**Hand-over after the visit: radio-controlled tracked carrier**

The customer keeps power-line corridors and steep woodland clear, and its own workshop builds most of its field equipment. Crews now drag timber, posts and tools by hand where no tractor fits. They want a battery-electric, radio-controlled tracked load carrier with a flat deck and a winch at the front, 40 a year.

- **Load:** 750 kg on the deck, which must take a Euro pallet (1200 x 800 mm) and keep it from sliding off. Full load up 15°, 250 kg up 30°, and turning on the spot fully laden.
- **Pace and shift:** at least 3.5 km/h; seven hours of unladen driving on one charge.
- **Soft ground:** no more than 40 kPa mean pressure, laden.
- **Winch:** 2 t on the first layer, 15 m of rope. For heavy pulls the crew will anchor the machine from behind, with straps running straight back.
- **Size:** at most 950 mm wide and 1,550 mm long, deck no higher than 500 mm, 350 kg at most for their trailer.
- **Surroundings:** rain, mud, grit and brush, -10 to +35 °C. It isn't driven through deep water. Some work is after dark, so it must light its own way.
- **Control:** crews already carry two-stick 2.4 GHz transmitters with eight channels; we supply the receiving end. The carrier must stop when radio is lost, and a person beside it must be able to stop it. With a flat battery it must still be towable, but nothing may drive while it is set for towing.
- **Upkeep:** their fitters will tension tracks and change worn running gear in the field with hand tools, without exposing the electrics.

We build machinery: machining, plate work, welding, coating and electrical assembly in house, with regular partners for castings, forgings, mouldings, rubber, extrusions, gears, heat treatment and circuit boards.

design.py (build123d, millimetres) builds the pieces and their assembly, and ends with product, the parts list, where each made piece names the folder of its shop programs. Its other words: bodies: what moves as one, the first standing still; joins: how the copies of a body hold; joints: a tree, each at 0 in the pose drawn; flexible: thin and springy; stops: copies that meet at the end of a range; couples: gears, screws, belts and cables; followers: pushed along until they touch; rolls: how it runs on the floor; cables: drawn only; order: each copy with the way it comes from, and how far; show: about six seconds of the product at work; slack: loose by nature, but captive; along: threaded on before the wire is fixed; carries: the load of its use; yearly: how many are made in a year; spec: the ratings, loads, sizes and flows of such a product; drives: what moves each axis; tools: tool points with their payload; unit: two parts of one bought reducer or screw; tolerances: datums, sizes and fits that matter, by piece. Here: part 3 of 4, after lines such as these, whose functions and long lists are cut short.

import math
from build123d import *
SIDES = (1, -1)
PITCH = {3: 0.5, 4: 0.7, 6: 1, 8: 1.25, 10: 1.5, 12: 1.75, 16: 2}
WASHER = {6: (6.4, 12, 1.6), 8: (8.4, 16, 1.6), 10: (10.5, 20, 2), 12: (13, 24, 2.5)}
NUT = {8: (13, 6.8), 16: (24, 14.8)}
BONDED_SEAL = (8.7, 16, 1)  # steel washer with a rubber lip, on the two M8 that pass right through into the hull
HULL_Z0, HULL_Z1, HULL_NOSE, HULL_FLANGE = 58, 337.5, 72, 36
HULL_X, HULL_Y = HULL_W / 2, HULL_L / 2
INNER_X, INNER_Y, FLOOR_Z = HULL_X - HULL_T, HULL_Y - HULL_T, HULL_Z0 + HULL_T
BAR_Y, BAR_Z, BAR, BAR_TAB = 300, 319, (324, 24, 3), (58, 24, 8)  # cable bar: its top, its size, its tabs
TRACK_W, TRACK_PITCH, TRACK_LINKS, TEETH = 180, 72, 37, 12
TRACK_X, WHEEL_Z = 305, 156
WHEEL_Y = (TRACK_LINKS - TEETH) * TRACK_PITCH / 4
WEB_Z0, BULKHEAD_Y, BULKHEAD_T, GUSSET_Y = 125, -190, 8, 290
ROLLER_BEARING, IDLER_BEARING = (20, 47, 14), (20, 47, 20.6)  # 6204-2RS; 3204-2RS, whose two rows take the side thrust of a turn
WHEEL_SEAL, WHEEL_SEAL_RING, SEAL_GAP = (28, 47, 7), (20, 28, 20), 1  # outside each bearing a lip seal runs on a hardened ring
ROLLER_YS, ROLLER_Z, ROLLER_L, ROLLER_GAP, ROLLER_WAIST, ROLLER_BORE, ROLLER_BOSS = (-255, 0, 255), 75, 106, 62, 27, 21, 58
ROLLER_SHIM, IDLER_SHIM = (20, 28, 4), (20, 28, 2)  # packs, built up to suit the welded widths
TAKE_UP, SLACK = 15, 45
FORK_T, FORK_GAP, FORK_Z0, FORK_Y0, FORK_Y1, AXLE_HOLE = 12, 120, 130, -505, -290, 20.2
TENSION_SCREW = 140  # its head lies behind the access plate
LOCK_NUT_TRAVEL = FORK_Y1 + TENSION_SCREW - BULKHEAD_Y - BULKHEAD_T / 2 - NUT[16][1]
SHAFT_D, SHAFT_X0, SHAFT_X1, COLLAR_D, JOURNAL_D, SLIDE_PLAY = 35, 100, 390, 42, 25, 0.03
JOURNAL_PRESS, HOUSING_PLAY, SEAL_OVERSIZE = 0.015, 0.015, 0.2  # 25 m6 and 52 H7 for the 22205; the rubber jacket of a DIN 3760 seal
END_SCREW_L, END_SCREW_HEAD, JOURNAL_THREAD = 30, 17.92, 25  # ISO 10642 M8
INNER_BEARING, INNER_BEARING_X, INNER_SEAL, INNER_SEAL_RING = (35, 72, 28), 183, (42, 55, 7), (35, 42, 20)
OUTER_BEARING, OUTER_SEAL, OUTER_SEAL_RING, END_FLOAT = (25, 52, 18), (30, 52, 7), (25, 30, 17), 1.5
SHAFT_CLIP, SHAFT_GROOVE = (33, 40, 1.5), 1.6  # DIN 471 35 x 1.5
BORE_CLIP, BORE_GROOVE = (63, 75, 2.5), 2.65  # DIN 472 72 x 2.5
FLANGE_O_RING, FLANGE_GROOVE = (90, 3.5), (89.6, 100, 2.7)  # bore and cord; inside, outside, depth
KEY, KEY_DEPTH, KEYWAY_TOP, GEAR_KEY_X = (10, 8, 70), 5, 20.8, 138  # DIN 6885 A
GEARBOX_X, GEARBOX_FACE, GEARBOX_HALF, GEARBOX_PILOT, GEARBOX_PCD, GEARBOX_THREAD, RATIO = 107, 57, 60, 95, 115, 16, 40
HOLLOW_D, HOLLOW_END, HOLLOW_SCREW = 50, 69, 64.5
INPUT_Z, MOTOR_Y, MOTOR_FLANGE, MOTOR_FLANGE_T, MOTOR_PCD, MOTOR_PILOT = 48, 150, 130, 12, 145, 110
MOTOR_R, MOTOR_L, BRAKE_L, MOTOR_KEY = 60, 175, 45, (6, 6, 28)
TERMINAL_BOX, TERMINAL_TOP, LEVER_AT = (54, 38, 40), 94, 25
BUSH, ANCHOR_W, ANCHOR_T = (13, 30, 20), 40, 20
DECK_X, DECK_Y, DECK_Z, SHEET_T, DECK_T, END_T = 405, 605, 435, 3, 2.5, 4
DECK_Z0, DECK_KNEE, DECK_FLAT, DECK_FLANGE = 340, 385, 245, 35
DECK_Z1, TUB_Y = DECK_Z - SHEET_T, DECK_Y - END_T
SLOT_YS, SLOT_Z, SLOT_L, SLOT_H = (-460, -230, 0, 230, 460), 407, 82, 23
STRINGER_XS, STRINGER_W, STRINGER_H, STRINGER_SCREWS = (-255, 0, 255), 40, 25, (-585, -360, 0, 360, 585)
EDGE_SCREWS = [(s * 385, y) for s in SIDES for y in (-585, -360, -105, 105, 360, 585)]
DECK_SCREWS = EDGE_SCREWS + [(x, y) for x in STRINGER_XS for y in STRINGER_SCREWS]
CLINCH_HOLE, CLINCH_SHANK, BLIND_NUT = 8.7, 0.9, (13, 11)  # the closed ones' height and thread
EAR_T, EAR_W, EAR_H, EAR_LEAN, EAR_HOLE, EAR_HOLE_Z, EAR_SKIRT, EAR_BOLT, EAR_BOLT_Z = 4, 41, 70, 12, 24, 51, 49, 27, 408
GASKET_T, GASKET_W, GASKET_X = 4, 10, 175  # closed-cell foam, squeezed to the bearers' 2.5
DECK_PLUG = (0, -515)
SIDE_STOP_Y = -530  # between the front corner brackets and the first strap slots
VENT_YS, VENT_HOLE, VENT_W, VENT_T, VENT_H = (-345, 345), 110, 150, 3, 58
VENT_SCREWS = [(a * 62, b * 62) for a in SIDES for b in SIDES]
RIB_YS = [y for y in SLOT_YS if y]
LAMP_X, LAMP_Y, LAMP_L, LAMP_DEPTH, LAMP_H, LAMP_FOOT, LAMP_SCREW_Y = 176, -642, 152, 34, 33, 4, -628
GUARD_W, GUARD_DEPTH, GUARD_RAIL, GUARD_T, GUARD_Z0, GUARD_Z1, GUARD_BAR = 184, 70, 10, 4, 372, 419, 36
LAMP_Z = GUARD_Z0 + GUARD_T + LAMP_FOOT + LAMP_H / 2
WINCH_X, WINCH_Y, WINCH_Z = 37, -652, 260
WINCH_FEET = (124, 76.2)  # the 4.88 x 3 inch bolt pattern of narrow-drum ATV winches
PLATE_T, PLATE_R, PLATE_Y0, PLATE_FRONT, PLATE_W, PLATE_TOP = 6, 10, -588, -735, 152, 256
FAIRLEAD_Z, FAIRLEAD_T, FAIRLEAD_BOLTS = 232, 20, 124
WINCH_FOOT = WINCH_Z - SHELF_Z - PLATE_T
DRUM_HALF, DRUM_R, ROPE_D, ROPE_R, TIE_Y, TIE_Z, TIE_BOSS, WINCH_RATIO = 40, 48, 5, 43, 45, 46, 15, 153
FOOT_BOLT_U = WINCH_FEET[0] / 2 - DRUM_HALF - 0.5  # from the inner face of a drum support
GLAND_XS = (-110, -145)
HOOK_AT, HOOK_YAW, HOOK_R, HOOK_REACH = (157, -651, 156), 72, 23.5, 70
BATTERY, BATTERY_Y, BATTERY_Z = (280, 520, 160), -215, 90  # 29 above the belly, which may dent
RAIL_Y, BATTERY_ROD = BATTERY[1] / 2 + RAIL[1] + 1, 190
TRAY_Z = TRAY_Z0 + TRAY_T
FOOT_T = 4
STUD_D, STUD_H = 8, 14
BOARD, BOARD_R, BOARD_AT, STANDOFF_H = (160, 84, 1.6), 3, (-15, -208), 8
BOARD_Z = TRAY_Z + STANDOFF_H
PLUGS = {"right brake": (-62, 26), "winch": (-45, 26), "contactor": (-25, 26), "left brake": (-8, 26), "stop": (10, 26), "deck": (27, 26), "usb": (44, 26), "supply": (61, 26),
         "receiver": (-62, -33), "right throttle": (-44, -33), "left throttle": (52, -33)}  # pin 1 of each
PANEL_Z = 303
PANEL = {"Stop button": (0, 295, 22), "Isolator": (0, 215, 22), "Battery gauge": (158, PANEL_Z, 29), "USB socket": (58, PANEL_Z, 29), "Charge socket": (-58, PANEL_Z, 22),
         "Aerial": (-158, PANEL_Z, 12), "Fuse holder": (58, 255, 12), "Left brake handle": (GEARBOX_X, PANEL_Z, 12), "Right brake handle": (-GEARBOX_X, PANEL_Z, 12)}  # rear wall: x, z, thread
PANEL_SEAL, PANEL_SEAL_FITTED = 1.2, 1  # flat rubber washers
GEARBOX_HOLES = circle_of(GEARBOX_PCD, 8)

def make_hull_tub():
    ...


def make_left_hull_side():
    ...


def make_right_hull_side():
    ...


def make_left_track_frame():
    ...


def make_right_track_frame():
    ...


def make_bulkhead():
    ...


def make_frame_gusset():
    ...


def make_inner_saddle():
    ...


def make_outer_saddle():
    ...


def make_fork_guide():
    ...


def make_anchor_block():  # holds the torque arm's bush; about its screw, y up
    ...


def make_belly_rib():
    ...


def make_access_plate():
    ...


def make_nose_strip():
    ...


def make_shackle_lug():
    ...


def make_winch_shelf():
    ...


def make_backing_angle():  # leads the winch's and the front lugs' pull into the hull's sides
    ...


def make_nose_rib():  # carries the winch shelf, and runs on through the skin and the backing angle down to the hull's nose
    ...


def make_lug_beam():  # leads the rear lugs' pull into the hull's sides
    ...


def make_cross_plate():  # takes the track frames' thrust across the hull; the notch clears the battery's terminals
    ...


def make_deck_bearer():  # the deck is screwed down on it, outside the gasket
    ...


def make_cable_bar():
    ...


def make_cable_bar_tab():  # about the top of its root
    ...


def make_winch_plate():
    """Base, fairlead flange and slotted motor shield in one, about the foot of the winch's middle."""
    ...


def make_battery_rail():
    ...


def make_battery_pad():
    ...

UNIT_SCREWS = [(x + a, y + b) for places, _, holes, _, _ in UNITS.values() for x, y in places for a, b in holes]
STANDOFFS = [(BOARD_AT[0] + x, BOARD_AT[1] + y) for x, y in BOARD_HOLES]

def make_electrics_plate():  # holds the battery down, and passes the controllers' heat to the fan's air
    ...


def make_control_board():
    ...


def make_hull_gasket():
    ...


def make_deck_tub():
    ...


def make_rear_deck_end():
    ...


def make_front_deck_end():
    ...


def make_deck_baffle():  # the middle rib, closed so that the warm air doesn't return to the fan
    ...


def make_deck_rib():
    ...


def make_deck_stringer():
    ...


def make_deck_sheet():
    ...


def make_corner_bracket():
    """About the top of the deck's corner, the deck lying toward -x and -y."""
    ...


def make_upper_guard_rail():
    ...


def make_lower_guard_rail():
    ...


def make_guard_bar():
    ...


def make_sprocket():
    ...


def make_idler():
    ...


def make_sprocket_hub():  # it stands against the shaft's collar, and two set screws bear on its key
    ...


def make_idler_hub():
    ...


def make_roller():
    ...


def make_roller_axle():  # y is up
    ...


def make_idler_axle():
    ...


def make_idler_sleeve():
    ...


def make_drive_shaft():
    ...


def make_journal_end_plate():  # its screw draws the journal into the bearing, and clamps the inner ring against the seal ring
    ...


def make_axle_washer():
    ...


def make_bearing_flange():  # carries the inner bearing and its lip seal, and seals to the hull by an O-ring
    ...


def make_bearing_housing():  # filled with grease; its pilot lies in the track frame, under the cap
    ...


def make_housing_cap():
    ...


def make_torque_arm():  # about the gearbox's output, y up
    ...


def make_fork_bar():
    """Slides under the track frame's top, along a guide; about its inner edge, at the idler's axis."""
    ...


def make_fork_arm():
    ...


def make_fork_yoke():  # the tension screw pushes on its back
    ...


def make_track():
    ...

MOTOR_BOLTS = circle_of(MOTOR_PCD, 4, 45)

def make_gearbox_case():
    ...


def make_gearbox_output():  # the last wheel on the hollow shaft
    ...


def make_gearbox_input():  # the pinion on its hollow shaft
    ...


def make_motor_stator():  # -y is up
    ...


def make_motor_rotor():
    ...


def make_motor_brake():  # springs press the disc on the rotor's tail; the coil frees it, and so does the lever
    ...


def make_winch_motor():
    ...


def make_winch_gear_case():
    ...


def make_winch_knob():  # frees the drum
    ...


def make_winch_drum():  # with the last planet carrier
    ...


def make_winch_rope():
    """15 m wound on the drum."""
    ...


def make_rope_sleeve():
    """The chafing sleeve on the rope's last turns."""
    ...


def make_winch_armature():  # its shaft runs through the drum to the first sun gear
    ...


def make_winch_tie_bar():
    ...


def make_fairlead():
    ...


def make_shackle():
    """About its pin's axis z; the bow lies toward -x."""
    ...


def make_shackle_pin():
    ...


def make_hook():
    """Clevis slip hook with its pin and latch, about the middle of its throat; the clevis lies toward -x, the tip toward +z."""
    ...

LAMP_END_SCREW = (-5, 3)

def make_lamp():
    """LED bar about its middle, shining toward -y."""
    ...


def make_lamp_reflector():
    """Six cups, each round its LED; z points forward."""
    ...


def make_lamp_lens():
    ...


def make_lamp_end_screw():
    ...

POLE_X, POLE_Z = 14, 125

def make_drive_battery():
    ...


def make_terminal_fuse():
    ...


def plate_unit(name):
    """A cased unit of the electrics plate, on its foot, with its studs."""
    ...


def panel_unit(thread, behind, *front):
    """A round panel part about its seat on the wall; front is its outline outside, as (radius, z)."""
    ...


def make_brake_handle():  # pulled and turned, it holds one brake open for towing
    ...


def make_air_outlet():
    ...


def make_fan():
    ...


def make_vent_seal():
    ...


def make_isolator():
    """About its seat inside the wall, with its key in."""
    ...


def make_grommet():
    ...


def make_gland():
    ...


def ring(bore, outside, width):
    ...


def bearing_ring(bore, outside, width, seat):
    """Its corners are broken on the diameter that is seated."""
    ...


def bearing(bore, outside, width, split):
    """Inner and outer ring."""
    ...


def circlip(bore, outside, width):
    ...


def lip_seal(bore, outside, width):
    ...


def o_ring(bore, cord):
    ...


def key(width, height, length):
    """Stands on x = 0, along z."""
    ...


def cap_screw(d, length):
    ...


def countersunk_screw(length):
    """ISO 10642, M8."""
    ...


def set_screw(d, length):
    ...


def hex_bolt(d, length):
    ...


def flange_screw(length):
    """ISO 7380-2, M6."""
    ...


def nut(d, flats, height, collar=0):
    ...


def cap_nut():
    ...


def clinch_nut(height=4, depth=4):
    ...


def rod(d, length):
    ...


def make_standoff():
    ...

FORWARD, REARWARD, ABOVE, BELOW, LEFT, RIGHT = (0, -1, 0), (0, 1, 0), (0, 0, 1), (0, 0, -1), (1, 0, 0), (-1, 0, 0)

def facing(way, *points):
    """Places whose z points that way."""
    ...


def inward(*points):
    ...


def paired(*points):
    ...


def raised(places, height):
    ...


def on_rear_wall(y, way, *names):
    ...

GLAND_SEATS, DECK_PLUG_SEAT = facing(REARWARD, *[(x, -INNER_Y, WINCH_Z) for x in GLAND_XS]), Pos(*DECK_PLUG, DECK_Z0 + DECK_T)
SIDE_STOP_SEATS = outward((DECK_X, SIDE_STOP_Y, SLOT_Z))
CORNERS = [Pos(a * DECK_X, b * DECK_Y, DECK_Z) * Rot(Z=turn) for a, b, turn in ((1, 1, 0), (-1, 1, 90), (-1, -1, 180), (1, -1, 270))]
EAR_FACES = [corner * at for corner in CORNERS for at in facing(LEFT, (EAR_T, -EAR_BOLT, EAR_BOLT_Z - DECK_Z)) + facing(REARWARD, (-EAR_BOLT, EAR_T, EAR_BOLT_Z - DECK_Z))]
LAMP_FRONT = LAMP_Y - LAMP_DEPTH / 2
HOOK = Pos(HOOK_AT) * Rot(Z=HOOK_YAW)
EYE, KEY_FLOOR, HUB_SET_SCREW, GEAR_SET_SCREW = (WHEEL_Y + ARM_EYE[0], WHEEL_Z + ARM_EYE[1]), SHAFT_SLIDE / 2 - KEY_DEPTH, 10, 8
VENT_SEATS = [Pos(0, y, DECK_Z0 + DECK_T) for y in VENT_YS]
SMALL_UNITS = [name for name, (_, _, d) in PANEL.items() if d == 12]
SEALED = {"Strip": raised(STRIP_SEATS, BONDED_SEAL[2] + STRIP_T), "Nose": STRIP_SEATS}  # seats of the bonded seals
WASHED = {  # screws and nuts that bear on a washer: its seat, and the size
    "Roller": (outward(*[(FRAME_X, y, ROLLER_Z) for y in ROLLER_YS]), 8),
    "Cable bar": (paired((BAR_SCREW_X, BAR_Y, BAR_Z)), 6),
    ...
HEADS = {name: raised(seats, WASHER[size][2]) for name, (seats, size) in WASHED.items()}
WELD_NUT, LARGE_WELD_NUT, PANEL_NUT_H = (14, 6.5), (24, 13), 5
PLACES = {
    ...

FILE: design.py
    "Unit screw": [Pos(x, y, TRAY_Z + FOOT_T) for x, y in UNIT_SCREWS],
    "Standoff": [Pos(x, y, TRAY_Z) for x, y in STANDOFFS],
    "Control board": [Pos(*BOARD_AT, BOARD_Z)], "Board screw": [Pos(x, y, BOARD_Z + BOARD[2]) for x, y in STANDOFFS],
    **{name: on_rear_wall(INNER_Y - PANEL_SEAL_FITTED if name == "Isolator" else HULL_Y + PANEL_SEAL_FITTED, REARWARD, name) for name in PANEL},
    "Panel seal": on_rear_wall(HULL_Y, REARWARD, "Stop button", "Charge socket") + on_rear_wall(INNER_Y, FORWARD, "Isolator") + [DECK_PLUG_SEAT] + SIDE_STOP_SEATS,
    "Large panel seal": on_rear_wall(HULL_Y, REARWARD, "Battery gauge", "USB socket"), "Small panel seal": on_rear_wall(HULL_Y, REARWARD, *SMALL_UNITS),
    "Panel nut": on_rear_wall(INNER_Y, FORWARD, "Stop button", "Charge socket") + on_rear_wall(HULL_Y, REARWARD, "Isolator") + facing(BELOW, (*DECK_PLUG, DECK_Z0)) + inward((DECK_X - DECK_T, SIDE_STOP_Y, SLOT_Z)),
    "Large panel nut": on_rear_wall(INNER_Y, FORWARD, "Battery gauge", "USB socket"), "Small panel nut": on_rear_wall(INNER_Y, FORWARD, *SMALL_UNITS),

    "Hull gasket": [Pos(0, 0, (HULL_Z1 + DECK_Z0 - GASKET_T) / 2)],
    "Deck tub": [Pos()], "Front deck end": [Pos(0, END_T / 2 - DECK_Y)], "Rear deck end": [Pos(0, DECK_Y - END_T / 2)],
    "Deck baffle": [Pos()], "Deck rib": [Pos(0, y) for y in RIB_YS], "Deck stringer": [Pos(x, 0, DECK_Z1) for x in STRINGER_XS],
    "Clinch nut": facing(BELOW, *[(x, y, DECK_Z1 - DECK_T) for x, y in DECK_SCREWS]),
    "Lid screw": HEADS["Lid"], "Deck plug": raised([DECK_PLUG_SEAT], PANEL_SEAL_FITTED), "Side stop": raised(SIDE_STOP_SEATS, PANEL_SEAL_FITTED),
    "Vent seal": VENT_SEATS, "Fan": raised(VENT_SEATS[:1], PANEL_SEAL_FITTED), "Air outlet": raised(VENT_SEATS[1:], PANEL_SEAL_FITTED),
    "Vent screw": [at * Pos(x, y, PANEL_SEAL_FITTED + VENT_T) for at in VENT_SEATS for x, y in VENT_SCREWS],
    "Vent nut": facing(BELOW, *[(x, middle + y, DECK_Z0) for middle in VENT_YS for x, y in VENT_SCREWS]),
    "Deck sheet": [Pos(0, 0, DECK_Z1)], "Deck screw": [Pos(x, y, DECK_Z) for x, y in DECK_SCREWS],
    "Corner bracket": CORNERS, "Ear bolt": HEADS["Ear"],
    "Ear nut": [at * Pos(0, 0, -EAR_T - (DECK_T if abs(at.position.X) > DECK_X else END_T)) * Rot(X=180) for at in EAR_FACES],
    "Upper guard rail": paired((LAMP_X, -DECK_Y, GUARD_Z1)), "Lower guard rail": paired((LAMP_X, -DECK_Y, GUARD_Z0)),
    "Guard bar": paired(*[(LAMP_X + s * GUARD_BAR, GUARD_RAIL / 2 - DECK_Y - GUARD_DEPTH, GUARD_Z0 + GUARD_T) for s in SIDES]),
    "Lamp": paired((LAMP_X, LAMP_Y, LAMP_Z)), "Lamp screw": HEADS["Lamp"],
    "Lamp reflector": facing(FORWARD, *[(s * LAMP_X, LAMP_FRONT + 9, LAMP_Z) for s in SIDES]), "Lamp lens": facing(FORWARD, *[(s * LAMP_X, LAMP_FRONT + 1, LAMP_Z) for s in SIDES]),
    "Lamp end screw": [facing((e, 0, 0), (s * LAMP_X + e * LAMP_L / 2, LAMP_Y + LAMP_END_SCREW[0], LAMP_Z + LAMP_END_SCREW[1]))[0] for s in SIDES for e in SIDES],
    "Grommet": facing(FORWARD, *[(s * LAMP_X, -TUB_Y, LAMP_Z) for s in SIDES]),
    **{f"{name} washer": seats for name, (seats, _) in WASHED.items()},
    **{f"{name} seal": seats for name, seats in SEALED.items()},
}


def copies(name, piece):
    return [at * piece for at in PLACES[name]]


if __name__ == "__main__":
    washer = {size: ring(*sizes) for size, sizes in WASHER.items()}
    (inner_6204, outer_6204), (inner_3204, outer_3204) = bearing(*ROLLER_BEARING, 28.6), bearing(*IDLER_BEARING, 30)
    (inner_2207, outer_2207), (inner_22205, outer_22205) = bearing(*INNER_BEARING, 48), bearing(*OUTER_BEARING, 34)
    wheel_seal, wheel_seal_ring, closed_nut = lip_seal(*WHEEL_SEAL), bearing_ring(*WHEEL_SEAL_RING, WHEEL_SEAL_RING[1]), cap_nut()
    lock_nut, weld_nut, bonded_seal = nut(8, *NUT[8], 2.4), nut(8, *WELD_NUT), ring(*BONDED_SEAL)
    stop_button = panel_unit(22, 45, (15, 0), (15, 14), (9, 14), (9, 24), (20, 24), (20, 32), (14, 38))
    assembly = Compound(children=[
        *copies("Hull tub", make_hull_tub()),  # Hull tub
        *copies("Left hull side", make_left_hull_side()),  # Left hull side
        *copies("Right hull side", make_right_hull_side()),  # Right hull side
        *copies("Left track frame", make_left_track_frame()),  # Left track frame
        *copies("Right track frame", make_right_track_frame()),  # Right track frame
        *copies("Bulkhead", make_bulkhead()),  # Bulkhead
        *copies("Frame gusset", make_frame_gusset()),  # Frame gusset
        *copies("Backing angle", make_backing_angle()),  # Backing angle
        *copies("Lug beam", make_lug_beam()),  # Lug beam
        *copies("Cross plate", make_cross_plate()),  # Cross plate
        *copies("Deck bearer", make_deck_bearer()),  # Deck bearer
        *copies("Cable bar tab", make_cable_bar_tab()),  # Cable bar tab
        *copies("Cable bar", make_cable_bar()),  # Cable bar
        *copies("Nose rib", make_nose_rib()),  # Nose rib
        *copies("Winch shelf", make_winch_shelf()),  # Winch shelf
        *copies("Shackle lug", make_shackle_lug()),  # Shackle lug
        *copies("Battery rail", make_battery_rail()),  # Battery rail
        *copies("Belly rib", make_belly_rib()),  # Belly rib
        *copies("Inner saddle", make_inner_saddle()),  # Inner saddle
        *copies("Outer saddle", make_outer_saddle()),  # Outer saddle
        *copies("Fork guide", make_fork_guide()),  # Fork guide
        *copies("Anchor block", make_anchor_block()),  # Anchor block
        *copies("Nose strip", make_nose_strip()),  # Nose strip
        *copies("Access plate", make_access_plate()),  # Access plate
        *copies("Roller", make_roller()),  # Roller
        *copies("Roller axle", make_roller_axle()),  # Roller axle
        *copies("Idler", make_idler()),  # Idler
        *copies("Idler hub", make_idler_hub()),  # Idler hub
        *copies("Idler axle", make_idler_axle()),  # Idler axle
        *copies("Idler sleeve", make_idler_sleeve()),  # Idler sleeve
        *copies("Fork bar", make_fork_bar()),  # Fork bar
        *copies("Fork arm", make_fork_arm()),  # Fork arm
        *copies("Fork yoke", make_fork_yoke()),  # Fork yoke
        *copies("Sprocket", make_sprocket()),  # Sprocket
        *copies("Sprocket hub", make_sprocket_hub()),  # Sprocket hub
        *copies("Drive shaft", make_drive_shaft()),  # Drive shaft
        *copies("Journal end plate", make_journal_end_plate()),  # Journal end plate
        *copies("Bearing housing", make_bearing_housing()),  # Bearing housing
        *copies("Housing cap", make_housing_cap()),  # Housing cap
        *copies("Bearing flange", make_bearing_flange()),  # Bearing flange
        *copies("Torque arm", make_torque_arm()),  # Torque arm
        *copies("Axle washer", make_axle_washer()),  # Axle washer
        *copies("Winch plate", make_winch_plate()),  # Winch plate
        *copies("Battery pad", make_battery_pad()),  # Battery pad
        *copies("Electrics plate", make_electrics_plate()),  # Electrics plate
        *copies("Control board", make_control_board()),  # Control board
        *copies("Hull gasket", make_hull_gasket()),  # Hull gasket
        *copies("Deck tub", make_deck_tub()),  # Deck tub
        *copies("Front deck end", make_front_deck_end()),  # Front deck end
        *copies("Rear deck end", make_rear_deck_end()),  # Rear deck end
        *copies("Deck baffle", make_deck_baffle()),  # Deck baffle
        *copies("Deck rib", make_deck_rib()),  # Deck rib
        *copies("Deck stringer", make_deck_stringer()),  # Deck stringer
        *copies("Deck sheet", make_deck_sheet()),  # Deck sheet
        *copies("Corner bracket", make_corner_bracket()),  # Corner bracket
        *copies("Upper guard rail", make_upper_guard_rail()),  # Upper guard rail
        *copies("Lower guard rail", make_lower_guard_rail()),  # Lower guard rail
        *copies("Guard bar", make_guard_bar()),  # Guard bar
        *copies("Track", make_track()),  # Track
        *copies("Gearbox case", make_gearbox_case()),  # Gearbox case
        *copies("Gearbox output", make_gearbox_output()),  # Gearbox output
        *copies("Gearbox input", make_gearbox_input()),  # Gearbox input
        *copies("Motor stator", make_motor_stator()),  # Motor stator
        *copies("Motor rotor", make_motor_rotor()),  # Motor rotor
        *copies("Motor brake", make_motor_brake()),  # Motor brake
        *copies("Winch motor", make_winch_motor()),  # Winch motor
        *copies("Winch gear case", make_winch_gear_case()),  # Winch gear case
        *copies("Winch knob", make_winch_knob()),  # Winch knob
        *copies("Winch drum", make_winch_drum()),  # Winch drum
        *copies("Winch rope", make_winch_rope()),  # Winch rope
        *copies("Rope sleeve", make_rope_sleeve()),  # Rope sleeve
        *copies("Winch armature", make_winch_armature()),  # Winch armature
        *copies("Winch tie bar", make_winch_tie_bar()),  # Winch tie bar
        *copies("Winch tie screw", cap_screw(6, 25)),  # Winch tie screw
        *copies("Fairlead", make_fairlead()),  # Fairlead
        *copies("Shackle", make_shackle()),  # Shackle
        *copies("Shackle pin", make_shackle_pin()),  # Shackle pin
        *copies("Hook", make_hook()),  # Hook
        *copies("Lamp", make_lamp()),  # Lamp
        *copies("Lamp reflector", make_lamp_reflector()),  # Lamp reflector
        *copies("Lamp lens", make_lamp_lens()),  # Lamp lens
        *copies("Lamp end screw", make_lamp_end_screw()),  # Lamp end screw
        *copies("Drive battery", make_drive_battery()),  # Drive battery
        *copies("Terminal fuse", make_terminal_fuse()),  # Terminal fuse
        *copies("Isolator", make_isolator()),  # Isolator
        *copies("Fan", make_fan()),  # Fan
        *copies("Air outlet", make_air_outlet()),  # Air outlet
        *copies("Vent seal", make_vent_seal()),  # Vent seal
        *copies("Left brake handle", make_brake_handle()),  # Left brake handle
        *copies("Right brake handle", make_brake_handle()),  # Right brake handle
        *copies("Grommet", make_grommet()),  # Grommet
        *copies("Gland", make_gland()),  # Gland
        *copies("Standoff", make_standoff()),  # Standoff
        *copies("Motor controller", plate_unit("Motor controller")),  # Motor controller
        *copies("Main contactor", plate_unit("Main contactor")),  # Main contactor
        *copies("Minus post", plate_unit("Minus post")),  # Minus post
        *copies("Converter", plate_unit("Converter")),  # Converter
        *copies("Receiver", plate_unit("Receiver")),  # Receiver
        *copies("Winch contactor", plate_unit("Winch contactor")),  # Winch contactor
        *copies("Stop relay", plate_unit("Stop relay")),  # Stop relay
        *copies("Winch breaker", plate_unit("Winch breaker")),  # Winch breaker
        *copies("Stop button", stop_button),  # Stop button
        *copies("Side stop", stop_button),  # Side stop
        *copies("Battery gauge", panel_unit(29, 35, (18, 0), (18, 3), (16, 5))),  # Battery gauge
        *copies("USB socket", panel_unit(29, 35, (18, 0), (18, 3), (15, 3), (15, 9))),  # USB socket
        *copies("Charge socket", panel_unit(22, 25, (15, 0), (15, 4), (13, 4), (13, 18))),  # Charge socket
        *copies("Aerial", panel_unit(12, 18, (20, 0), (20, 10), (15, 16))),  # Aerial
        *copies("Fuse holder", panel_unit(12, 40, (9, 0), (9, 6), (7, 6), (7, 20))),  # Fuse holder
        *copies("Deck plug", panel_unit(22, 22, (15, 0), (15, 4), (11, 4), (11, 14))),  # Deck plug
        *copies("Roller inner ring", inner_6204),  # Roller inner ring
        *copies("Roller outer ring", outer_6204),  # Roller outer ring
        *copies("Idler inner ring", inner_3204),  # Idler inner ring
        *copies("Idler outer ring", outer_3204),  # Idler outer ring
        *copies("Shaft inner ring", inner_2207),  # Shaft inner ring
        *copies("Shaft outer ring", outer_2207),  # Shaft outer ring
        *copies("Journal inner ring", inner_22205),  # Journal inner ring
        *copies("Journal outer ring", outer_22205),  # Journal outer ring
        *copies("Roller lip seal", wheel_seal),  # Roller lip seal
        *copies("Idler lip seal", wheel_seal),  # Idler lip seal
        *copies("Shaft lip seal", lip_seal(*INNER_SEAL)),  # Shaft lip seal
        *copies("Journal lip seal", lip_seal(OUTER_SEAL[0], OUTER_SEAL[1] + SEAL_OVERSIZE, OUTER_SEAL[2])),  # Journal lip seal
        *copies("Roller seal ring", wheel_seal_ring),  # Roller seal ring
        *copies("Idler seal ring", wheel_seal_ring),  # Idler seal ring
        *copies("Shaft seal ring", bearing_ring(*INNER_SEAL_RING, INNER_SEAL_RING[1])),  # Shaft seal ring
        *copies("Journal seal ring", bearing_ring(*OUTER_SEAL_RING, OUTER_SEAL_RING[1])),  # Journal seal ring
        *copies("Shaft clip", circlip(*SHAFT_CLIP)),  # Shaft clip
        *copies("Bore clip", circlip(*BORE_CLIP)),  # Bore clip
        *copies("Arm bush", ring(*BUSH)),  # Arm bush
        *copies("Hub key", key(*KEY)),  # Hub key
        *copies("Gear key", key(*KEY)),  # Gear key
        *copies("Motor key", key(*MOTOR_KEY)),  # Motor key
        *copies("Tension screw", hex_bolt(16, TENSION_SCREW)),  # Tension screw
        *copies("Roller shim", ring(*ROLLER_SHIM)),  # Roller shim
        *copies("Idler shim", ring(*IDLER_SHIM)),  # Idler shim
        *copies("Flange O-ring", o_ring(*FLANGE_O_RING)),  # Flange O-ring
        *copies("Battery rod", rod(8, BATTERY_ROD)),  # Battery rod
        *copies("Plate nut", nut(8, *NUT[8])),  # Plate nut
        *copies("Tension nut", nut(16, *LARGE_WELD_NUT)),  # Tension nut
        *copies("Lock nut", nut(16, *NUT[16])),  # Lock nut
        *copies("Access nut", clinch_nut()),  # Access nut
        *copies("Lid nut", closed_nut),  # Lid nut
        *copies("Flange nut", closed_nut),  # Flange nut
        *copies("Vent nut", clinch_nut(*BLIND_NUT)),  # Vent nut
        *copies("Rod nut", weld_nut),  # Rod nut
        *copies("Strip nut", lock_nut),  # Strip nut
        *copies("Fairlead nut", lock_nut),  # Fairlead nut
        *copies("Shelf nut", lock_nut),  # Shelf nut
        *copies("Battery nut", lock_nut),  # Battery nut
        *copies("Ear nut", lock_nut),  # Ear nut
        *copies("Clinch nut", clinch_nut()),  # Clinch nut
        *copies("Panel nut", nut(22, 27, PANEL_NUT_H)),  # Panel nut
        *copies("Large panel nut", nut(29, 35, PANEL_NUT_H)),  # Large panel nut
        *copies("Small panel nut", nut(12, 17, PANEL_NUT_H)),  # Small panel nut
        *copies("Gland nut", nut(16, 20, PANEL_NUT_H - 1)),  # Gland nut
        *copies("Deck screw", flange_screw(12)),  # Deck screw
        *copies("Panel seal", ring(22, 30, PANEL_SEAL)),  # Panel seal
        *copies("Large panel seal", ring(29, 36, PANEL_SEAL)),  # Large panel seal
        *copies("Small panel seal", ring(12, 18, PANEL_SEAL)),  # Small panel seal
        *copies("Gland seal", ring(16, 22, PANEL_SEAL)),  # Gland seal
        *copies("Roller screw", cap_screw(8, 20)),  # Roller screw
        *copies("Saddle screw", cap_screw(8, 30)),  # Saddle screw
        *copies("Cable bar screw", cap_screw(6, 12)),  # Cable bar screw
        *copies("Access screw", cap_screw(6, 12)),  # Access screw
        *copies("Idler screw", cap_screw(8, 30)),  # Idler screw
        *copies("Sprocket screw", cap_screw(8, 30)),  # Sprocket screw
        *copies("Clamp screw", cap_screw(10, 20)),  # Clamp screw
        *copies("Housing screw", cap_screw(8, 16)),  # Housing screw
        *copies("Journal screw", countersunk_screw(END_SCREW_L)),  # Journal screw
        *copies("Flange screw", cap_screw(8, 25)),  # Flange screw
        *copies("Vent screw", cap_screw(6, 16)),  # Vent screw
        *copies("Hub set screw", set_screw(8, HUB_SET_SCREW)),  # Hub set screw
        *copies("Gear set screw", set_screw(6, GEAR_SET_SCREW)),  # Gear set screw
        *copies("Motor screw", cap_screw(8, 25)),  # Motor screw
        *copies("Fairlead screw", cap_screw(8, 30)),  # Fairlead screw
        *copies("Unit screw", cap_screw(4, 10)),  # Unit screw
        *copies("Board screw", cap_screw(3, 6)),  # Board screw
        *copies("Lid screw", cap_screw(8, 20)),  # Lid screw
        *copies("Lamp screw", cap_screw(6, 16)),  # Lamp screw
        *copies("Strip screw", hex_bolt(8, 20)),  # Strip screw
        *copies("Axle bolt", hex_bolt(10, 25)),  # Axle bolt
        *copies("Winch bolt", hex_bolt(8, 30)),  # Winch bolt
        *copies("Shelf bolt", hex_bolt(8, 25)),  # Shelf bolt
        *copies("Arm bolt", hex_bolt(8, 20)),  # Arm bolt
        *copies("Anchor bolt", hex_bolt(12, 40)),  # Anchor bolt
        *copies("Ear bolt", hex_bolt(8, 20)),  # Ear bolt
        *copies("Roller washer", washer[8]),  # Roller washer
        *copies("Cable bar washer", washer[6]),  # Cable bar washer
        *copies("Access washer", washer[6]),  # Access washer
        *copies("Clamp washer", washer[10]),  # Clamp washer
        *copies("Ear washer", washer[8]),  # Ear washer
        *copies("Winch washer", washer[8]),  # Winch washer
        *copies("Lamp washer", washer[6]),  # Lamp washer
        *copies("Battery washer", washer[8]),  # Battery washer
        *copies("Lid washer", washer[8]),  # Lid washer
        *copies("Anchor washer", washer[12]),  # Anchor washer
        *copies("Strip seal", bonded_seal),  # Strip seal
        *copies("Nose seal", bonded_seal),  # Nose seal
    ])


# ---------------------------------------------------------------- the product

S235, S355, C45, CRMO, WEAR, SS304 = "mild steel S235", "structural steel S355", "steel C45", "alloy steel 42CrMo4", "wear steel 450 HB", "stainless steel 304"
CR6, NBR = "bearing steel 100Cr6", "rubber NBR"
AL6061, AL5052, EPDM, FOAM = "aluminium 6061-T6", "aluminium 5052-H32", "rubber EPDM", "foam"
GREEN, BLACK, ZINC, STAINLESS, ANODISED, RUBBER = "#1f7a3c paint", "black paint", "zinc steel", "stainless steel", "black anodised aluminium", "black rubber"
MOTOR = "brushless motor 48 V 2.5 kW 3000 rpm with Hall sensors and spring-applied brake 10 N m 12 V 15 W with release lever and its 10 A break contact"
GEARBOX = "hypoid gearbox size 75, 40:1, 350 N m rated, 560 N m peak, hollow shaft 35"
WINCH_UNIT = "winch 2 t: motor 48 V 1.2 kW, planetary gearbox 153:1, load brake, 15 m of 5 mm rope"
LAMP = "LED light bar 12 V 12 W, IP67"
SIDE_NAMES = ("left", "right")


def made(material, finish, *names):
    return {name: {"folder": name.lower().replace(" ", "_"), "material": material, "finish": finish} for name in names}


def standard(size, *names):
    return {name: {"bought": size, **({} if size.startswith("ORING") else {"finish": ZINC})} for name in names}


def bought(what, finish, material, grams, *threads):
    return {"bought": what, "finish": finish, "material": material, "grams": grams, **({"threads": list(threads)} if threads else {})}


def rings(name, what, inner, outer):
    return {f"{name} inner ring": bought(what, "steel", CR6, inner), f"{name} outer ring": bought(what, "steel", CR6, outer)}


def sealing(name, seal, track, grams):
    """A lip seal, and the ring that it runs on."""
    return {f"{name} lip seal": bought("shaft seal {} x {} x {} with dust lip".format(*seal), RUBBER, NBR, 10),
            f"{name} seal ring": bought("hardened and ground inner ring IR {} x {} x {}, corrosion-protected".format(*track), "steel", CR6, grams)}


def thread(male, d, start, end, pitch=None):
    return {"male": male, "d": d, "pitch": pitch or PITCH[d], "from": list(start), "to": list(end)}


def axial(male, d, z0, z1, pitch=None):
    return thread(male, d, (0, 0, z0), (0, 0, z1), pitch)


def close_seats(size, d, *zs):
    """Round seats about z at these heights, held to this band."""
    return [{"at": [0, 0, z], "d": d, "size": size, "ra": 0.8} for z in zs]

def every(*names):
    return [f"{name}-{k + 1}" for name in names for k in range(len(PLACES[name]))]


def share(k, of, *names):
    """The k-th of so many equal shares of these pieces' copies."""
    return [copy for name in names for n in [len(PLACES[name]) // of] for copy in every(name)[k * n:(k + 1) * n]]


def side(k, *names):
    return share(k, 2, *names)


def joined(how, these, those):
    """Each of these to the one of those that it belongs to."""
    return [[a, those[k * len(those) // len(these)], how] for k, a in enumerate(these)]


def put(names, way, travel):
    return {"put": list(names), "from": list(way), "travel": travel}


def along(names, *moves):
    return {"put": list(names), "path": [[round(v, 3) for v in move] for move in moves]}


def group(name, *steps):
    return {"group": name, "steps": list(steps)}


def first(*names):
    return {"put": list(names)}


def own_way(copy, travel):
    """Comes in along its own axis, as a screw, nut or washer does."""
    name, _, number = copy.rpartition("-")
    return put([copy], [round(v, 6) for v in Plane(PLACES[name][int(number) - 1]).z_dir], travel)


def fastened(*batches, travel=30, via=None):
    """One step for each batch and direction; via leads on from there, out of the hull."""
    steps = []
    for batch in batches:
        ways = {}
        for copy in batch:
            ways.setdefault(tuple(own_way(copy, travel)["from"]), []).append(copy)
        steps += [along(names, [v * travel for v in way], via) if via else put(names, way, travel) for way, names in ways.items()]
    return steps


def cable(d, finish, *points):
    """Runs straight from point to point, round bends of 3.5 diameters."""
    line = [Vector(*p) for p in points]
    ways = [(b - a).normalized() for a, b in zip(line, line[1:])]
    through = [(line[0], ways[0])]
    for p, before, after in zip(line[1:], ways, ways[1:]):
        reach = 3.5 * d * math.tan(math.radians(before.get_angle(after)) / 2)
        through += [(p - before * reach, before), (p + after * reach, after)]
    return {"d": d, "finish": finish, "through": [["frame", [round(v, 1) for v in p], [round(v, 3) for v in way]] for p, way in through + [(line[-1], ways[-1])]]}


def from_plug(name, height, *points):
    """Up from a plug of the control board, then on through the points; those without a z stay at that height."""
    x, y = BOARD_AT[0] + PLUGS[name][0] + 2, BOARD_AT[1] + PLUGS[name][1]
    return [(x, y, BOARD_Z + BOARD[2]), (x, y, height), *[(*p, height)[:3] for p in points]]


def to_rear_wall(name, depth):
    x, z, _ = PANEL[name]
    return (x, HULL_Y - depth - 40, z), (x, HULL_Y + PANEL_SEAL_FITTED - depth, z)


OUT_OF_HULL = (0, 0, 300)
RED, BLUE, GREY, YELLOW = "red plastic", "blue plastic", "grey plastic", "yellow plastic"
POLE = (BATTERY_Y + BATTERY[1] / 2 + 4 + STUD_H, BATTERY_Z + POLE_Z)
ISOLATOR_Y, DECK_PLUG_Z = INNER_Y - PANEL_SEAL_FITTED - 35 - STUD_H, DECK_Z0 + DECK_T + PANEL_SEAL_FITTED
MOTOR_TAIL, TERMINAL_Z = WHEEL_Y - MOTOR_Y - MOTOR_L, WHEEL_Z + INPUT_Z + TERMINAL_TOP
FUSE_X, FUSE_Y, FUSE_Z = to_rear_wall("Fuse holder", 40)[1]
CLEVIS = (HOOK * Pos(-HOOK_REACH - 4.5, 0)).position
SPLICE = ["frame", [76, -763, 214], [0.4, 0, -1]]

# Rail 51.2 V, 150 A: battery, 150 A terminal fuse, key isolator, main contactor, in 25 mm2. All three motors hang behind the contactor, so key and stop both cut them.
#   Two controllers of 70 A, 150 A peak, on 16 mm2. Each feeds its motor by 3 x 10 mm2 and reads its Hall sensors.
#   Winch, 60 A at full pull, on 16 mm2: self-resetting 80 A breaker, reversing contactor, winch motor.
# Rail 12 V, 10 A: the converter, fed from behind the isolator through the 10 A fuse in the rear wall, as is the gauge. It supplies the control board,
#   and through it lamps (2 A), fan (1 A), USB socket (1 A) and receiver (5 V).
# Safe 12 V: the board's rail through the stop relay, both side stops, the contacts of both brakes' release levers and the stop button in series. The relay has a receiver channel of its own, and drops at the transmitter's stop switch
#   or without radio, whatever the board does. Safe 12 V supplies the contactor's coil (0.2 A), both brakes (1.25 A each) and the winch contactor's coils (1.5 A), each switched to minus by the board.
# The charge socket goes to the battery's protected charge port. Without power, the two handles in the rear wall open the brakes; nothing drives until both are back.
CABLES = [
    cable(10, RED, (POLE_X, POLE[0] + 20, POLE[1]), (POLE_X, ISOLATOR_Y, POLE[1])),  # fuse to isolator
    cable(10, RED, (-POLE_X, ISOLATOR_Y, POLE[1]), (-POLE_X, 400, POLE[1]), (-POLE_X, 400, BAR_Z + 5), (-POLE_X, 180, BAR_Z + 5), (0, 80, BAR_Z + 5), (0, -30, BAR_Z + 5), (0, -66, 308)),  # isolator to contactor
    cable(10, RUBBER, (-POLE_X, *POLE), (-POLE_X, 140, POLE[1]), (-POLE_X, 140, 306), (0, -11, 306)),  # battery to minus post
    *[cable(8, colour, (s * 4, y, 304), (s * 88, y, 304)) for s in SIDES for colour, y in ((RED, -100), (RUBBER, -15))],  # controllers' supply
    *[cable(d, colour, (s * x, 1, 280), (s * x, MOTOR_TAIL + 5, 280)) for s in SIDES for d, colour, x in ((14, "orange plastic", 91), (5, GREY, 124))],  # phases, Hall sensors
    *[cable(3, STAINLESS, (s * GEARBOX_X, MOTOR_TAIL - LEVER_AT, PANEL_Z), (s * GEARBOX_X, HULL_Y + PANEL_SEAL_FITTED - 30, PANEL_Z)) for s in SIDES],  # pull wires of the brakes' levers
    cable(4, GREY, *from_plug("left brake", 330, (-21, -150), (118, 100), (118, 150), (118, 150, TERMINAL_Z))),
    cable(4, GREY, *from_plug("right brake", 324, (-75, 50), (-118, 110), (-118, 150), (-118, 150, TERMINAL_Z))),
    cable(4, GREY, *from_plug("left throttle", 290, (70, -200), (70, -121))),
    cable(4, GREY, *from_plug("right throttle", 290, (-88, -205), (-88, -121))),
    cable(4, GREY, *from_plug("contactor", 324, (-18, -85), (-18, -85, 298))),
    cable(5, YELLOW, *from_plug("stop", 329, (-142, -270), (-142, -270, 284))),  # two cores to the stop relay, and on through both motors' terminal boxes to the button
    cable(5, YELLOW, (-129, -254, 284), (-129, -254, BAR_Z + 2.5), (-129, 140, BAR_Z + 2.5), (-129, 140, TERMINAL_Z)),
    cable(5, YELLOW, *[(s * (GEARBOX_X - TERMINAL_BOX[0] / 2), 160, 285) for s in SIDES]),
    cable(5, YELLOW, (-129, 160, TERMINAL_Z), (-129, 160, BAR_Z + 2.5), (-129, 430, BAR_Z + 2.5), *to_rear_wall("Stop button", 45)),
    cable(3, GREY, (-138, -212, 273), (-138, -244, 273)),  # the stop relay's channel, three cores
    cable(4, GREY, *from_plug("usb", BAR_Z + 2, (31, 450), *to_rear_wall("USB socket", 35))),
    cable(5, GREY, *from_plug("winch", 322, (-82, -335), (-82, -335, 302))),
    cable(4, GREY, *from_plug("receiver", 298, (-138, -203), (-138, -203, 280))),  # three cores
    cable(6, GREY, *from_plug("supply", 320, (105, -215), (105, -215, 292))),
    cable(5, RUBBER, *from_plug("deck", 322, (14, -370), (150, -370), (150, DECK_PLUG[1] + 25, 295), (*DECK_PLUG, 295), (*DECK_PLUG, DECK_PLUG_Z - 22))),  # three cores; its loop lets the deck lift 200 to unplug it
    cable(5, YELLOW, (-131, -275, 284), (-131, -275, 322), (-150, -370, 322), (-150, DECK_PLUG[1] + 25, 295), (-6, DECK_PLUG[1], 295), (-6, DECK_PLUG[1], DECK_PLUG_Z - 22)),  # two cores from the stop relay to the side stops, with a loop too
    *[cable(4, YELLOW, (s * (DECK_X + PANEL_SEAL_FITTED - 45), SIDE_STOP_Y, SLOT_Z), (s * 330, SIDE_STOP_Y, SLOT_Z), (s * 295, SIDE_STOP_Y - 15, 385), (s * 3, DECK_PLUG[1] - 6, 385), (s * 3, DECK_PLUG[1] - 6, DECK_PLUG_Z + 14)) for s in SIDES],  # side stops, in series
    *[cable(4.5, RUBBER, (s * LAMP_X, LAMP_Y + LAMP_DEPTH / 2, LAMP_Z), (s * LAMP_X, DECK_PLUG[1], LAMP_Z), (s * 4, DECK_PLUG[1], LAMP_Z), (s * 4, DECK_PLUG[1], DECK_PLUG_Z + 14)) for s in SIDES],
    cable(4, RUBBER, (0, DECK_PLUG[1] + 5, DECK_PLUG_Z + 14), (0, DECK_PLUG[1] + 5, 380), (70, -485, 380), (70, -445, 380), (20, -435, 354), (15, -401, 354)),  # fan
    cable(3, RUBBER, (-138, -180, 280), (-138, -180, BAR_Z + 1.5), (-138, 450, BAR_Z + 1.5), *to_rear_wall("Aerial", 18)),
    cable(3, RED, (-POLE_X, ISOLATOR_Y + 4, POLE[1] + 4), (-POLE_X, ISOLATOR_Y + 4, FUSE_Z - 3), (FUSE_X, 512, FUSE_Z - 3), (FUSE_X, FUSE_Y, FUSE_Z - 3)),  # converter's input, through the fuse
    cable(3, RED, (FUSE_X, FUSE_Y, FUSE_Z + 2), (FUSE_X, 490, FUSE_Z + 2), (45, 440, BAR_Z + 1.5), (45, -130, BAR_Z + 1.5), (118, -188, BAR_Z + 1.5), (118, -188, 292)),
    cable(3, RUBBER, (3, -18, 311), (45, -40, 311), (134, -40, 311), (134, -188, 311), (134, -188, 292)),
    cable(4, GREY, (145, -200, 292), (145, -200, BAR_Z + 2), (134, 100, BAR_Z + 2), (134, 440, BAR_Z + 2), *to_rear_wall("Battery gauge", 35)),
    cable(7, RUBBER, (-POLE_X, POLE[0] - 8, POLE[1] - 45), (-POLE_X, 130, POLE[1] - 45), (-33, 200, POLE[1] - 45), (-33, 200, BAR_Z + 3.5), (-33, 450, BAR_Z + 3.5), *to_rear_wall("Charge socket", 25)),
    cable(8, RED, (0, -104, 309), (0, -147, 309), (78, -147, 309), (78, -286, 309)),  # winch: contactor to breaker
    cable(8, RED, (74, -320, 309), (-53, -320, 309)),
    cable(8, RUBBER, (-3, -18, 311), (-38, -50, 314), (-38, -147, 314), (-107, -147, 314), (-107, -316, 309)),
    *[cable(8, colour, (stud, -354, 309), (stud, -385, 309), (x, -510, WINCH_Z), (x, WINCH_Y + 47, WINCH_Z)) for x, colour, stud in zip(GLAND_XS, (YELLOW, BLUE), (-57, -107))],  # winch motor
    {"d": 9, "finish": "dark grey plastic", "through": [  # the rope's free end in its chafing sleeve
        ["frame", [60, WINCH_Y - 8, WINCH_Z - 45], [0, -1, 0.2]], ["frame", [62, PLATE_FRONT - 6, FAIRLEAD_Z + 2], [0, -1, 0]], SPLICE]},
    {"d": 10, "finish": "light grey plastic", "through": [  # its eye splice, to the hook
        SPLICE, ["frame", [102, -746, 172], [0.6, 0.6, -0.6]], ["shackle 1", [round(v, 1) for v in CLEVIS], [0.5, 1, 0]]]},
]


def track_drive(k):
    """Joints, couples, stops, followers and bodies of one side."""
    s, name = SIDES[k], SIDE_NAMES[k]
    one = lambda piece: f"{piece}-{k + 1}"
    hinge = lambda joint, at, axis=LEFT, on="frame", **more: {"name": f"{name} {joint}", "type": "hinge", "on": on, "moves": f"{name} {joint}", "at": list(at), "axis": list(axis), **more}
    screw = lambda joint, axis, on, **more: {**hinge(joint, (s * TRACK_X, BULKHEAD_Y, WHEEL_Z), axis, on, **more), "type": "screw", "pitch": PITCH[16]}
    turns = 360 / PITCH[16]
    joints = [
        hinge("sprocket", (s * TRACK_X, WHEEL_Y, WHEEL_Z)),
        hinge("rotor", (s * GEARBOX_X, WHEEL_Y, WHEEL_Z + INPUT_Z), REARWARD),
        {"name": f"{name} tension", "type": "slide", "on": "frame", "moves": f"{name} fork", "at": [s * TRACK_X, -WHEEL_Y, WHEEL_Z], "axis": list(FORWARD), "range": [-SLACK, TAKE_UP],
         "holds_by": [side(k, "Clamp washer")[0], f"{name.title()} track frame-1"]},
        screw("tension screw", REARWARD, "frame", range=[-TAKE_UP * turns, (BULKHEAD_Y + BULKHEAD_T - FORK_Y1) * turns],
              after={f"{name} lock nut": LOCK_NUT_TRAVEL * turns}, holds_by=[one("Lock nut"), one("Bulkhead")]),
        screw("lock nut", REARWARD, f"{name} tension screw", range=[0, LOCK_NUT_TRAVEL * turns]),
        hinge("idler", (s * TRACK_X, -WHEEL_Y, WHEEL_Z), on=f"{name} fork"),
        *[hinge(f"roller {n + 1}", (s * TRACK_X, y, ROLLER_Z)) for n, y in enumerate(ROLLER_YS)]]
    couples = [
        {"follows": f"{name} rotor", "drive": f"{name} sprocket", "ratio": RATIO, "between": [one("Gearbox input"), one("Gearbox output")], "unit": True},
        {"follows": f"{name} idler", "drive": f"{name} sprocket", "between": [one("Idler"), one("Sprocket")], "belt": one("Track")},
        *[{"follows": f"{name} roller {n + 1}", "drive": f"{name} sprocket", "between": [roller, one("Sprocket")], "belt": one("Track")} for n, roller in enumerate(side(k, "Roller"))]]
    stops = [{"joint": f"{name} tension", "at": at, "between": [clamp, f"{name.title()} track frame-1"]} for at, clamp in zip((TAKE_UP, -SLACK), side(k, "Clamp screw"))]
    stops.append({"joint": f"{name} lock nut", "at": LOCK_NUT_TRAVEL * turns, "between": [one("Lock nut"), one("Tension screw")]})
    # The clamp screws are slackened first; the screw then pushes the fork out, and the track's pull or a hand brings it back
    followers = [{"joint": f"{name} tension", "between": [one("Fork yoke"), one("Tension screw")], "pushed": True}]
    bodies = {
        f"{name} sprocket": side(k, "Drive shaft", "Sprocket", "Sprocket hub", "Sprocket screw", "Hub key", "Gear key", "Hub set screw", "Shaft inner ring", "Shaft clip", "Shaft seal ring",
                                 "Journal inner ring", "Journal seal ring", "Journal end plate", "Journal screw", "Gearbox output", "Gear set screw"),
        f"{name} rotor": side(k, "Motor rotor", "Motor key", "Gearbox input"),
        f"{name} fork": side(k, "Fork bar", "Fork arm", "Fork yoke", "Idler axle", "Idler sleeve", "Idler shim", "Idler inner ring", "Idler seal ring", "Axle washer", "Axle bolt", "Clamp washer", "Clamp screw"),
        f"{name} tension screw": side(k, "Tension screw"), f"{name} lock nut": side(k, "Lock nut"),
        f"{name} idler": side(k, "Idler", "Idler hub", "Idler screw", "Idler outer ring", "Idler lip seal"),
        **{f"{name} roller {n + 1}": share(3 * k + n, 6, "Roller", "Roller outer ring", "Roller lip seal") for n in range(3)}}
    return {"joints": joints, "couples": couples, "stops": stops, "followers": followers, "bodies": bodies}


def roller_steps(n):
    """No press load passes the balls. The outer bearing is pressed onto the bare axle by its inner ring, then into the roller by its outer ring;
    the other goes in under a sleeve that bears on both its rings, while the axle's end and the roller's boss stand on a stepped anvil."""
    out, back = (LEFT, RIGHT) if n < 3 else (RIGHT, LEFT)
    one = lambda piece: [f"{piece}-{n + 1}"]
    both = lambda travel, *pieces: [put(share(2 * n + b, 12, *pieces), way, travel) for b, way in enumerate((back, out))]
    inner_bearing, outer_bearing = both(65, "Roller inner ring", "Roller outer ring")
    return [group(f"roller axle {n + 1}", first(*one("Roller axle")), outer_bearing),
            group(f"roller {n + 1}", first(*one("Roller")), put([f"@roller axle {n + 1}"], out, 180), inner_bearing, *both(50, "Roller lip seal"),
                  *both(50, "Roller seal ring"), put(one("Roller shim"), back, 30)),
            put([f"@roller {n + 1}"], BELOW, 70), *fastened(one("Roller washer"), one("Roller screw")), *fastened(one("Saddle screw"), travel=45)]


def shaft_steps(k):
    """The shaft is built up on the bench with its inner bearing and keys, lowered into the hull, and pushed out through the sprocket.
    The journal's screw draws it the last of the way, into the outer bearing's inner ring, so no press load passes the rollers."""
    s, name = SIDES[k], SIDE_NAMES[k]
    out, back, of = (s, 0, 0), (-s, 0, 0), lambda *pieces: side(k, *pieces)
    return [
        group(f"{name} outer bearing", first(*of("Bearing housing")), put(of("Journal inner ring", "Journal outer ring"), back, 35), put(of("Journal lip seal"), back, 15)),
        along([f"@{name} outer bearing"], (-s * 8, 0, 0), (0, 150, 0)), *fastened(of("Housing screw")),
        group(f"{name} sprocket", first(*of("Sprocket hub")), put(of("Sprocket"), out, 60), *fastened(of("Sprocket screw"), travel=40)),
        put([f"@{name} sprocket"], REARWARD, 300),
        group(f"{name} inner bearing", first(*of("Bearing flange")), put(of("Shaft inner ring", "Shaft outer ring"), back, 45), put(of("Bore clip"), back, 15),
              put(of("Shaft lip seal"), out, 15), put(of("Flange O-ring"), out, 35)),
        group(f"{name} shaft", first(*of("Drive shaft")), put(of("Shaft seal ring"), back, 140), put(of("Journal seal ring"), out, 45), put([f"@{name} inner bearing"], back, 130),
              put(of("Shaft clip"), back, 90), put(of("Hub key", "Gear key"), REARWARD, 20)),
        along([f"@{name} shaft"], (-s * 195, 0, 0), (0, -80, 0), (-s * 35, 0, 0), OUT_OF_HULL),
        *fastened(of("Journal end plate"), of("Journal screw"), of("Housing cap"), travel=40),
        *fastened(of("Flange screw"), travel=60), *fastened(of("Hub set screw"), travel=130)]


def motor_steps(k):
    s, name = SIDES[k], SIDE_NAMES[k]
    of = lambda *pieces: side(k, *pieces)
    return [
        group(f"{name} motor", first(*of("Motor stator", "Motor rotor", "Motor brake")), put(of("Motor key"), LEFT, 15)),
        group(f"{name} torque arm", first(*of("Torque arm")), put(of("Arm bush"), LEFT, 25)),
        group(f"{name} geared motor", first(*of("Gearbox case", "Gearbox output", "Gearbox input")), put([f"@{name} motor"], FORWARD, 50), *fastened(of("Motor screw")),
              put([f"@{name} torque arm"], (s, 0, 0), 30), *fastened(of("Arm bolt"))),
        along([f"@{name} geared motor"], (-s * 77, 0, 0), OUT_OF_HULL), *fastened(of("Anchor washer"), of("Anchor bolt"), travel=160, via=OUT_OF_HULL),
        along(of("Gear set screw"), (0, 0, 110), (-s * 30, 0, 0), OUT_OF_HULL)]


def idler_steps(k):
    s, name = SIDES[k], SIDE_NAMES[k]
    out, back, of = (s, 0, 0), (-s, 0, 0), lambda *pieces: side(k, *pieces)
    bearing = lambda b: share(2 * k + b, 4, "Idler inner ring", "Idler outer ring")
    return [
        group(f"{name} idler", first(*of("Idler hub")), put(bearing(0), back, 35), put(of("Idler sleeve"), out, 70), put(bearing(1), out, 35), *fastened(of("Idler lip seal"), of("Idler seal ring"), travel=15),
              put(of("Idler"), out, 75), *fastened(of("Idler screw"), travel=40)),
        group(f"{name} fork", first(*of("Fork yoke")), put(of("Fork arm")[:1], LEFT, 20), put(of("Fork arm")[1:], RIGHT, 20), put(of("Fork bar"), ABOVE, 20),
              put([f"@{name} idler"], FORWARD, 200), put(of("Idler shim"), BELOW, 150), put(of("Idler axle"), out, 155), *fastened(of("Axle washer"), of("Axle bolt"))),
        put([f"@{name} fork"], FORWARD, 450), *fastened(of("Clamp washer"), of("Clamp screw")),
        {"put": of("Track"), "in_place": "wound"},  # an endless track, levered on from the side while the fork is drawn back
        put(of("Access plate"), out, 20), *fastened(of("Access washer"), of("Access screw"))]


DRIVE_SIDES = [track_drive(k) for k in range(2)]
EDGE_NUTS, STRINGER_NUTS = every("Clinch nut")[:len(EDGE_SCREWS)], every("Clinch nut")[len(EDGE_SCREWS):]
HULL_SIDES, TRACK_FRAMES = ["Left hull side-1", "Right hull side-1"], ["Left track frame-1", "Right track frame-1"]
FOOT_THREADS = [thread(False, 8, (s * WINCH_FEET[1] / 2, -WINCH_FOOT, FOOT_BOLT_U), (s * WINCH_FEET[1] / 2, 20 - WINCH_FOOT, FOOT_BOLT_U)) for s in SIDES]
GEARBOX_THREADS = [thread(False, 8, (s * GEARBOX_FACE, y, z), (s * (GEARBOX_FACE - GEARBOX_THREAD), y, z)) for y, z in GEARBOX_HOLES for s in SIDES] + \
                  [thread(False, 8, (x, -MOTOR_Y, INPUT_Z + z), (x, 16 - MOTOR_Y, INPUT_Z + z)) for x, z in MOTOR_BOLTS]
METRE = 1000 * 360 / (TEETH * TRACK_PITCH)  # degrees of the sprocket

product = {
    "name": "Tracked utility carrier with winch",
    "yearly": 40,
    "pieces": {
        **made(S235, GREEN, "Hull tub", "Left hull side", "Right hull side", "Left track frame", "Right track frame", "Frame gusset", "Cross plate", "Deck bearer", "Cable bar tab", "Battery rail", "Fork guide", "Access plate"),
        **made(S355, GREEN, "Bulkhead", "Backing angle", "Lug beam", "Nose rib", "Winch shelf", "Shackle lug", "Belly rib", "Inner saddle", "Outer saddle", "Anchor block"),
        **made(S235, ZINC, "Cable bar"),
        **made(S235, BLACK, "Nose strip", "Fork bar", "Fork arm", "Fork yoke", "Deck tub", "Front deck end", "Rear deck end", "Deck baffle", "Deck rib", "Deck stringer"),
        **made(C45, BLACK, "Roller", "Idler hub", "Sprocket hub"),
        **made(S355, ZINC, "Idler sleeve", "Torque arm"),
        **made(WEAR, BLACK, "Idler", "Sprocket"),
        **made(CRMO, ZINC, "Drive shaft", "Journal end plate", "Roller axle", "Idler axle"),
        **made(AL6061, ANODISED, "Bearing flange"),
        **made(AL6061, "aluminium", "Bearing housing", "Housing cap"),
        **made(S355, BLACK, "Axle washer", "Winch plate", "Corner bracket", "Upper guard rail", "Lower guard rail", "Guard bar"),
        **made(FOAM, RUBBER, "Battery pad", "Hull gasket"),
        **made(AL6061, "aluminium", "Electrics plate"),
        **made("FR4", "green plastic", "Control board"),
        **made(AL5052, "#3c434e paint", "Deck sheet"),
        "Track": bought("rubber track 180 x 72 x 37 with steel inserts and cords", "#38393c rubber", "rubber NR", 19000),
        "Gearbox case": bought(GEARBOX, "grey paint", "aluminium A380", 6000, *GEARBOX_THREADS),
        "Gearbox output": bought(GEARBOX, "steel", "case-hardening steel 16MnCr5", 2900, *[thread(False, 6, (0, s * HOLLOW_D / 2, HOLLOW_SCREW), (0, s * SHAFT_D / 2, HOLLOW_SCREW)) for s in SIDES]),
        "Gearbox input": bought(GEARBOX, "steel", "case-hardening steel 16MnCr5", 800),
        "Motor stator": bought(MOTOR, "black paint", "aluminium A380", 5600),
        "Motor rotor": bought(MOTOR, "steel", C45, 2400),
        "Motor brake": bought(MOTOR, "zinc steel", S235, 1600),
        "Winch motor": bought(WINCH_UNIT, "black plastic", "aluminium A380", 2700, *FOOT_THREADS),
        "Winch gear case": bought(WINCH_UNIT, "black plastic", "aluminium A380", 1800, *FOOT_THREADS),
        "Winch knob": bought(WINCH_UNIT, "black plastic", "PA6", 60),
        "Winch drum": bought(WINCH_UNIT, ZINC, C45, 1700),
        "Winch rope": bought(WINCH_UNIT, "light grey plastic", "HDPE", 400),
        "Rope sleeve": bought(WINCH_UNIT, "dark grey plastic", "PA6", 25),
        "Winch armature": bought(WINCH_UNIT, "copper", C45, 1200),
        "Winch tie bar": bought(WINCH_UNIT, STAINLESS, SS304, 60, *[axial(False, 6, s * (DRUM_HALF + 0.5), s * (DRUM_HALF - 12.5)) for s in SIDES]),
        "Winch tie screw": bought(WINCH_UNIT, "blackened steel", C45, 7, axial(True, 6, 0, -25)),
        "Fairlead": bought("hawse fairlead for synthetic rope, 124 mm centres", "aluminium", AL6061, 250),
        "Shackle": bought("alloy bow shackle, 10 mm, working load 2 t", BLACK, CRMO, 130, axial(False, 10, -5.5, -16.5)),
        "Shackle pin": bought("screw pin of a 10 mm bow shackle", "red paint", CRMO, 40, axial(True, 10, -5.5, -16.5)),
        "Hook": bought("clevis slip hook 2 t with latch", ZINC, CRMO, 270),
        "Lamp": bought(LAMP, BLACK, "aluminium 6063-T6", 230, thread(False, 6, *[(0, LAMP_SCREW_Y - LAMP_Y, z - LAMP_H / 2 - LAMP_FOOT) for z in (0, 13)]),
                       *[thread(False, 4, (s * LAMP_L / 2, *LAMP_END_SCREW), (s * (LAMP_L / 2 - 10), *LAMP_END_SCREW)) for s in SIDES]),
        "Lamp reflector": bought(LAMP, "chrome", "PC", 25),
        "Lamp lens": bought(LAMP, "clear", "PC", 5),
        "Lamp end screw": bought(LAMP, STAINLESS, SS304, 1.5, axial(True, 4, 0, -8)),
        "Drive battery": bought("LiFePO4 battery 51.2 V 80 Ah 150 A with protection board, thermistors and a charge port that shuts below freezing", "#23262b plastic", "ABS", 32000, thread(True, 8, (POLE_X, BATTERY[1] / 2 + 4, POLE_Z), (POLE_X, BATTERY[1] / 2 + 4 + STUD_H, POLE_Z))),
        "Terminal fuse": bought("terminal fuse 58 V 150 A", RED, "PA6", 80, axial(False, 8, 0, STUD_H + 1)),
        "Motor controller": bought("brushless motor controller 48 V 70 A, 150 A peak", "aluminium", "aluminium A380", 900),
        "Main contactor": bought("contactor 200 A with precharge resistor, coil 12 V 2.4 W", "black plastic", "PA6", 400),
        "Minus post": bought("insulated junction post M8, 250 A", "black plastic", "PA6", 80),
        "Converter": bought("DC-DC converter 48 V to 12 V 10 A, common minus, current limited", "aluminium", "aluminium A380", 300),
        "Receiver": bought("2.4 GHz radio receiver 5 V, 8 channels, with failsafe", BLUE, "ABS", 25),
        "Winch contactor": bought("reversing contactor 58 V 150 A, sealed, coils 12 V", "black plastic", "PA6", 550),
        "Stop relay": bought("radio-controlled relay 10 A for one receiver channel, open without signal", YELLOW, "ABS", 30),
        "Winch breaker": bought("circuit breaker 58 V 80 A, self-resetting", "black plastic", "PA6", 150),
        "Stop button": bought("emergency stop switch 22 mm, latching, 10 A, IP65", RED, "PA6", 60, axial(True, 22, 0, -14, 1)),
        "Side stop": bought("emergency stop switch 22 mm, latching, 10 A, IP67 front and back, with moulded lead", RED, "PA6", 60, axial(True, 22, 0, -14, 1)),
        "Isolator": bought("battery isolator switch 58 V 200 A with key", RED, "PA6", 180, axial(True, 22, 0, 16, 1)),
        "Battery gauge": bought("battery gauge 48 V, 29 mm panel", "black plastic", "ABS", 30, axial(True, 29, 0, -14, 1.5)),
        "USB socket": bought("USB charging socket 12 V 12 W with cap, 29 mm panel", "black plastic", "ABS", 30, axial(True, 29, 0, -14, 1.5)),
        "Charge socket": bought("keyed panel socket, 3 poles, 58 V 25 A, with cap", BLUE, "PA6", 30, axial(True, 22, 0, -14, 1)),
        "Deck plug": bought("keyed bulkhead connector, 5 poles, 12 V 10 A, IP67", "black plastic", "PA6", 25, axial(True, 22, 0, -14, 1)),
        "Aerial": bought("2.4 GHz puck antenna, M12 stud", "black plastic", "ABS", 30, axial(True, 12, 0, -14, 1.5)),
        "Fuse holder": bought("panel holder with screw cap and fuse 58 V 10 A, IP67", "black plastic", "PA6", 20, axial(True, 12, 0, -14, 1.5)),
        **{f"{name.title()} brake handle": bought("twist-lock T-handle with pull wire, sealed, M12", YELLOW, "PA6", 70, axial(True, 12, 0, -14, 1.5)) for name in SIDE_NAMES},
        "Fan": bought("filter fan 12 V 12 W, 200 m3/h, with rain hood, IP55", "black plastic", "ABS", 450),
        "Air outlet": bought("outlet filter with rain hood, IP55", "black plastic", "ABS", 200),
        "Vent seal": bought("flat gasket for a filter fan, 150 square", RUBBER, EPDM, 15),
        "Panel nut": bought("panel nut M22x1", "black plastic", "PA6", 3, axial(False, 22, 0, PANEL_NUT_H, 1)),
        "Large panel nut": bought("panel nut M29x1.5", "black plastic", "PA6", 4, axial(False, 29, 0, PANEL_NUT_H, 1.5)),
        "Small panel nut": bought("panel nut M12x1.5", "black plastic", "PA6", 1, axial(False, 12, 0, PANEL_NUT_H, 1.5)),
        "Gland": {"bought": "GLAND M16", "finish": "black plastic"},
        "Gland nut": bought("gland lock nut M16x1.5", "black plastic", "PA6", 2, axial(False, 16, 0, PANEL_NUT_H - 1, 1.5)),
        "Grommet": bought("rubber grommet 9 x 5", RUBBER, EPDM, 1),
        "Standoff": bought("hexagon spacer M3 x 8, male and female", "brass", "brass C360", 2, axial(True, 3, 0, -6), axial(False, 3, STANDOFF_H, STANDOFF_H - 6)),
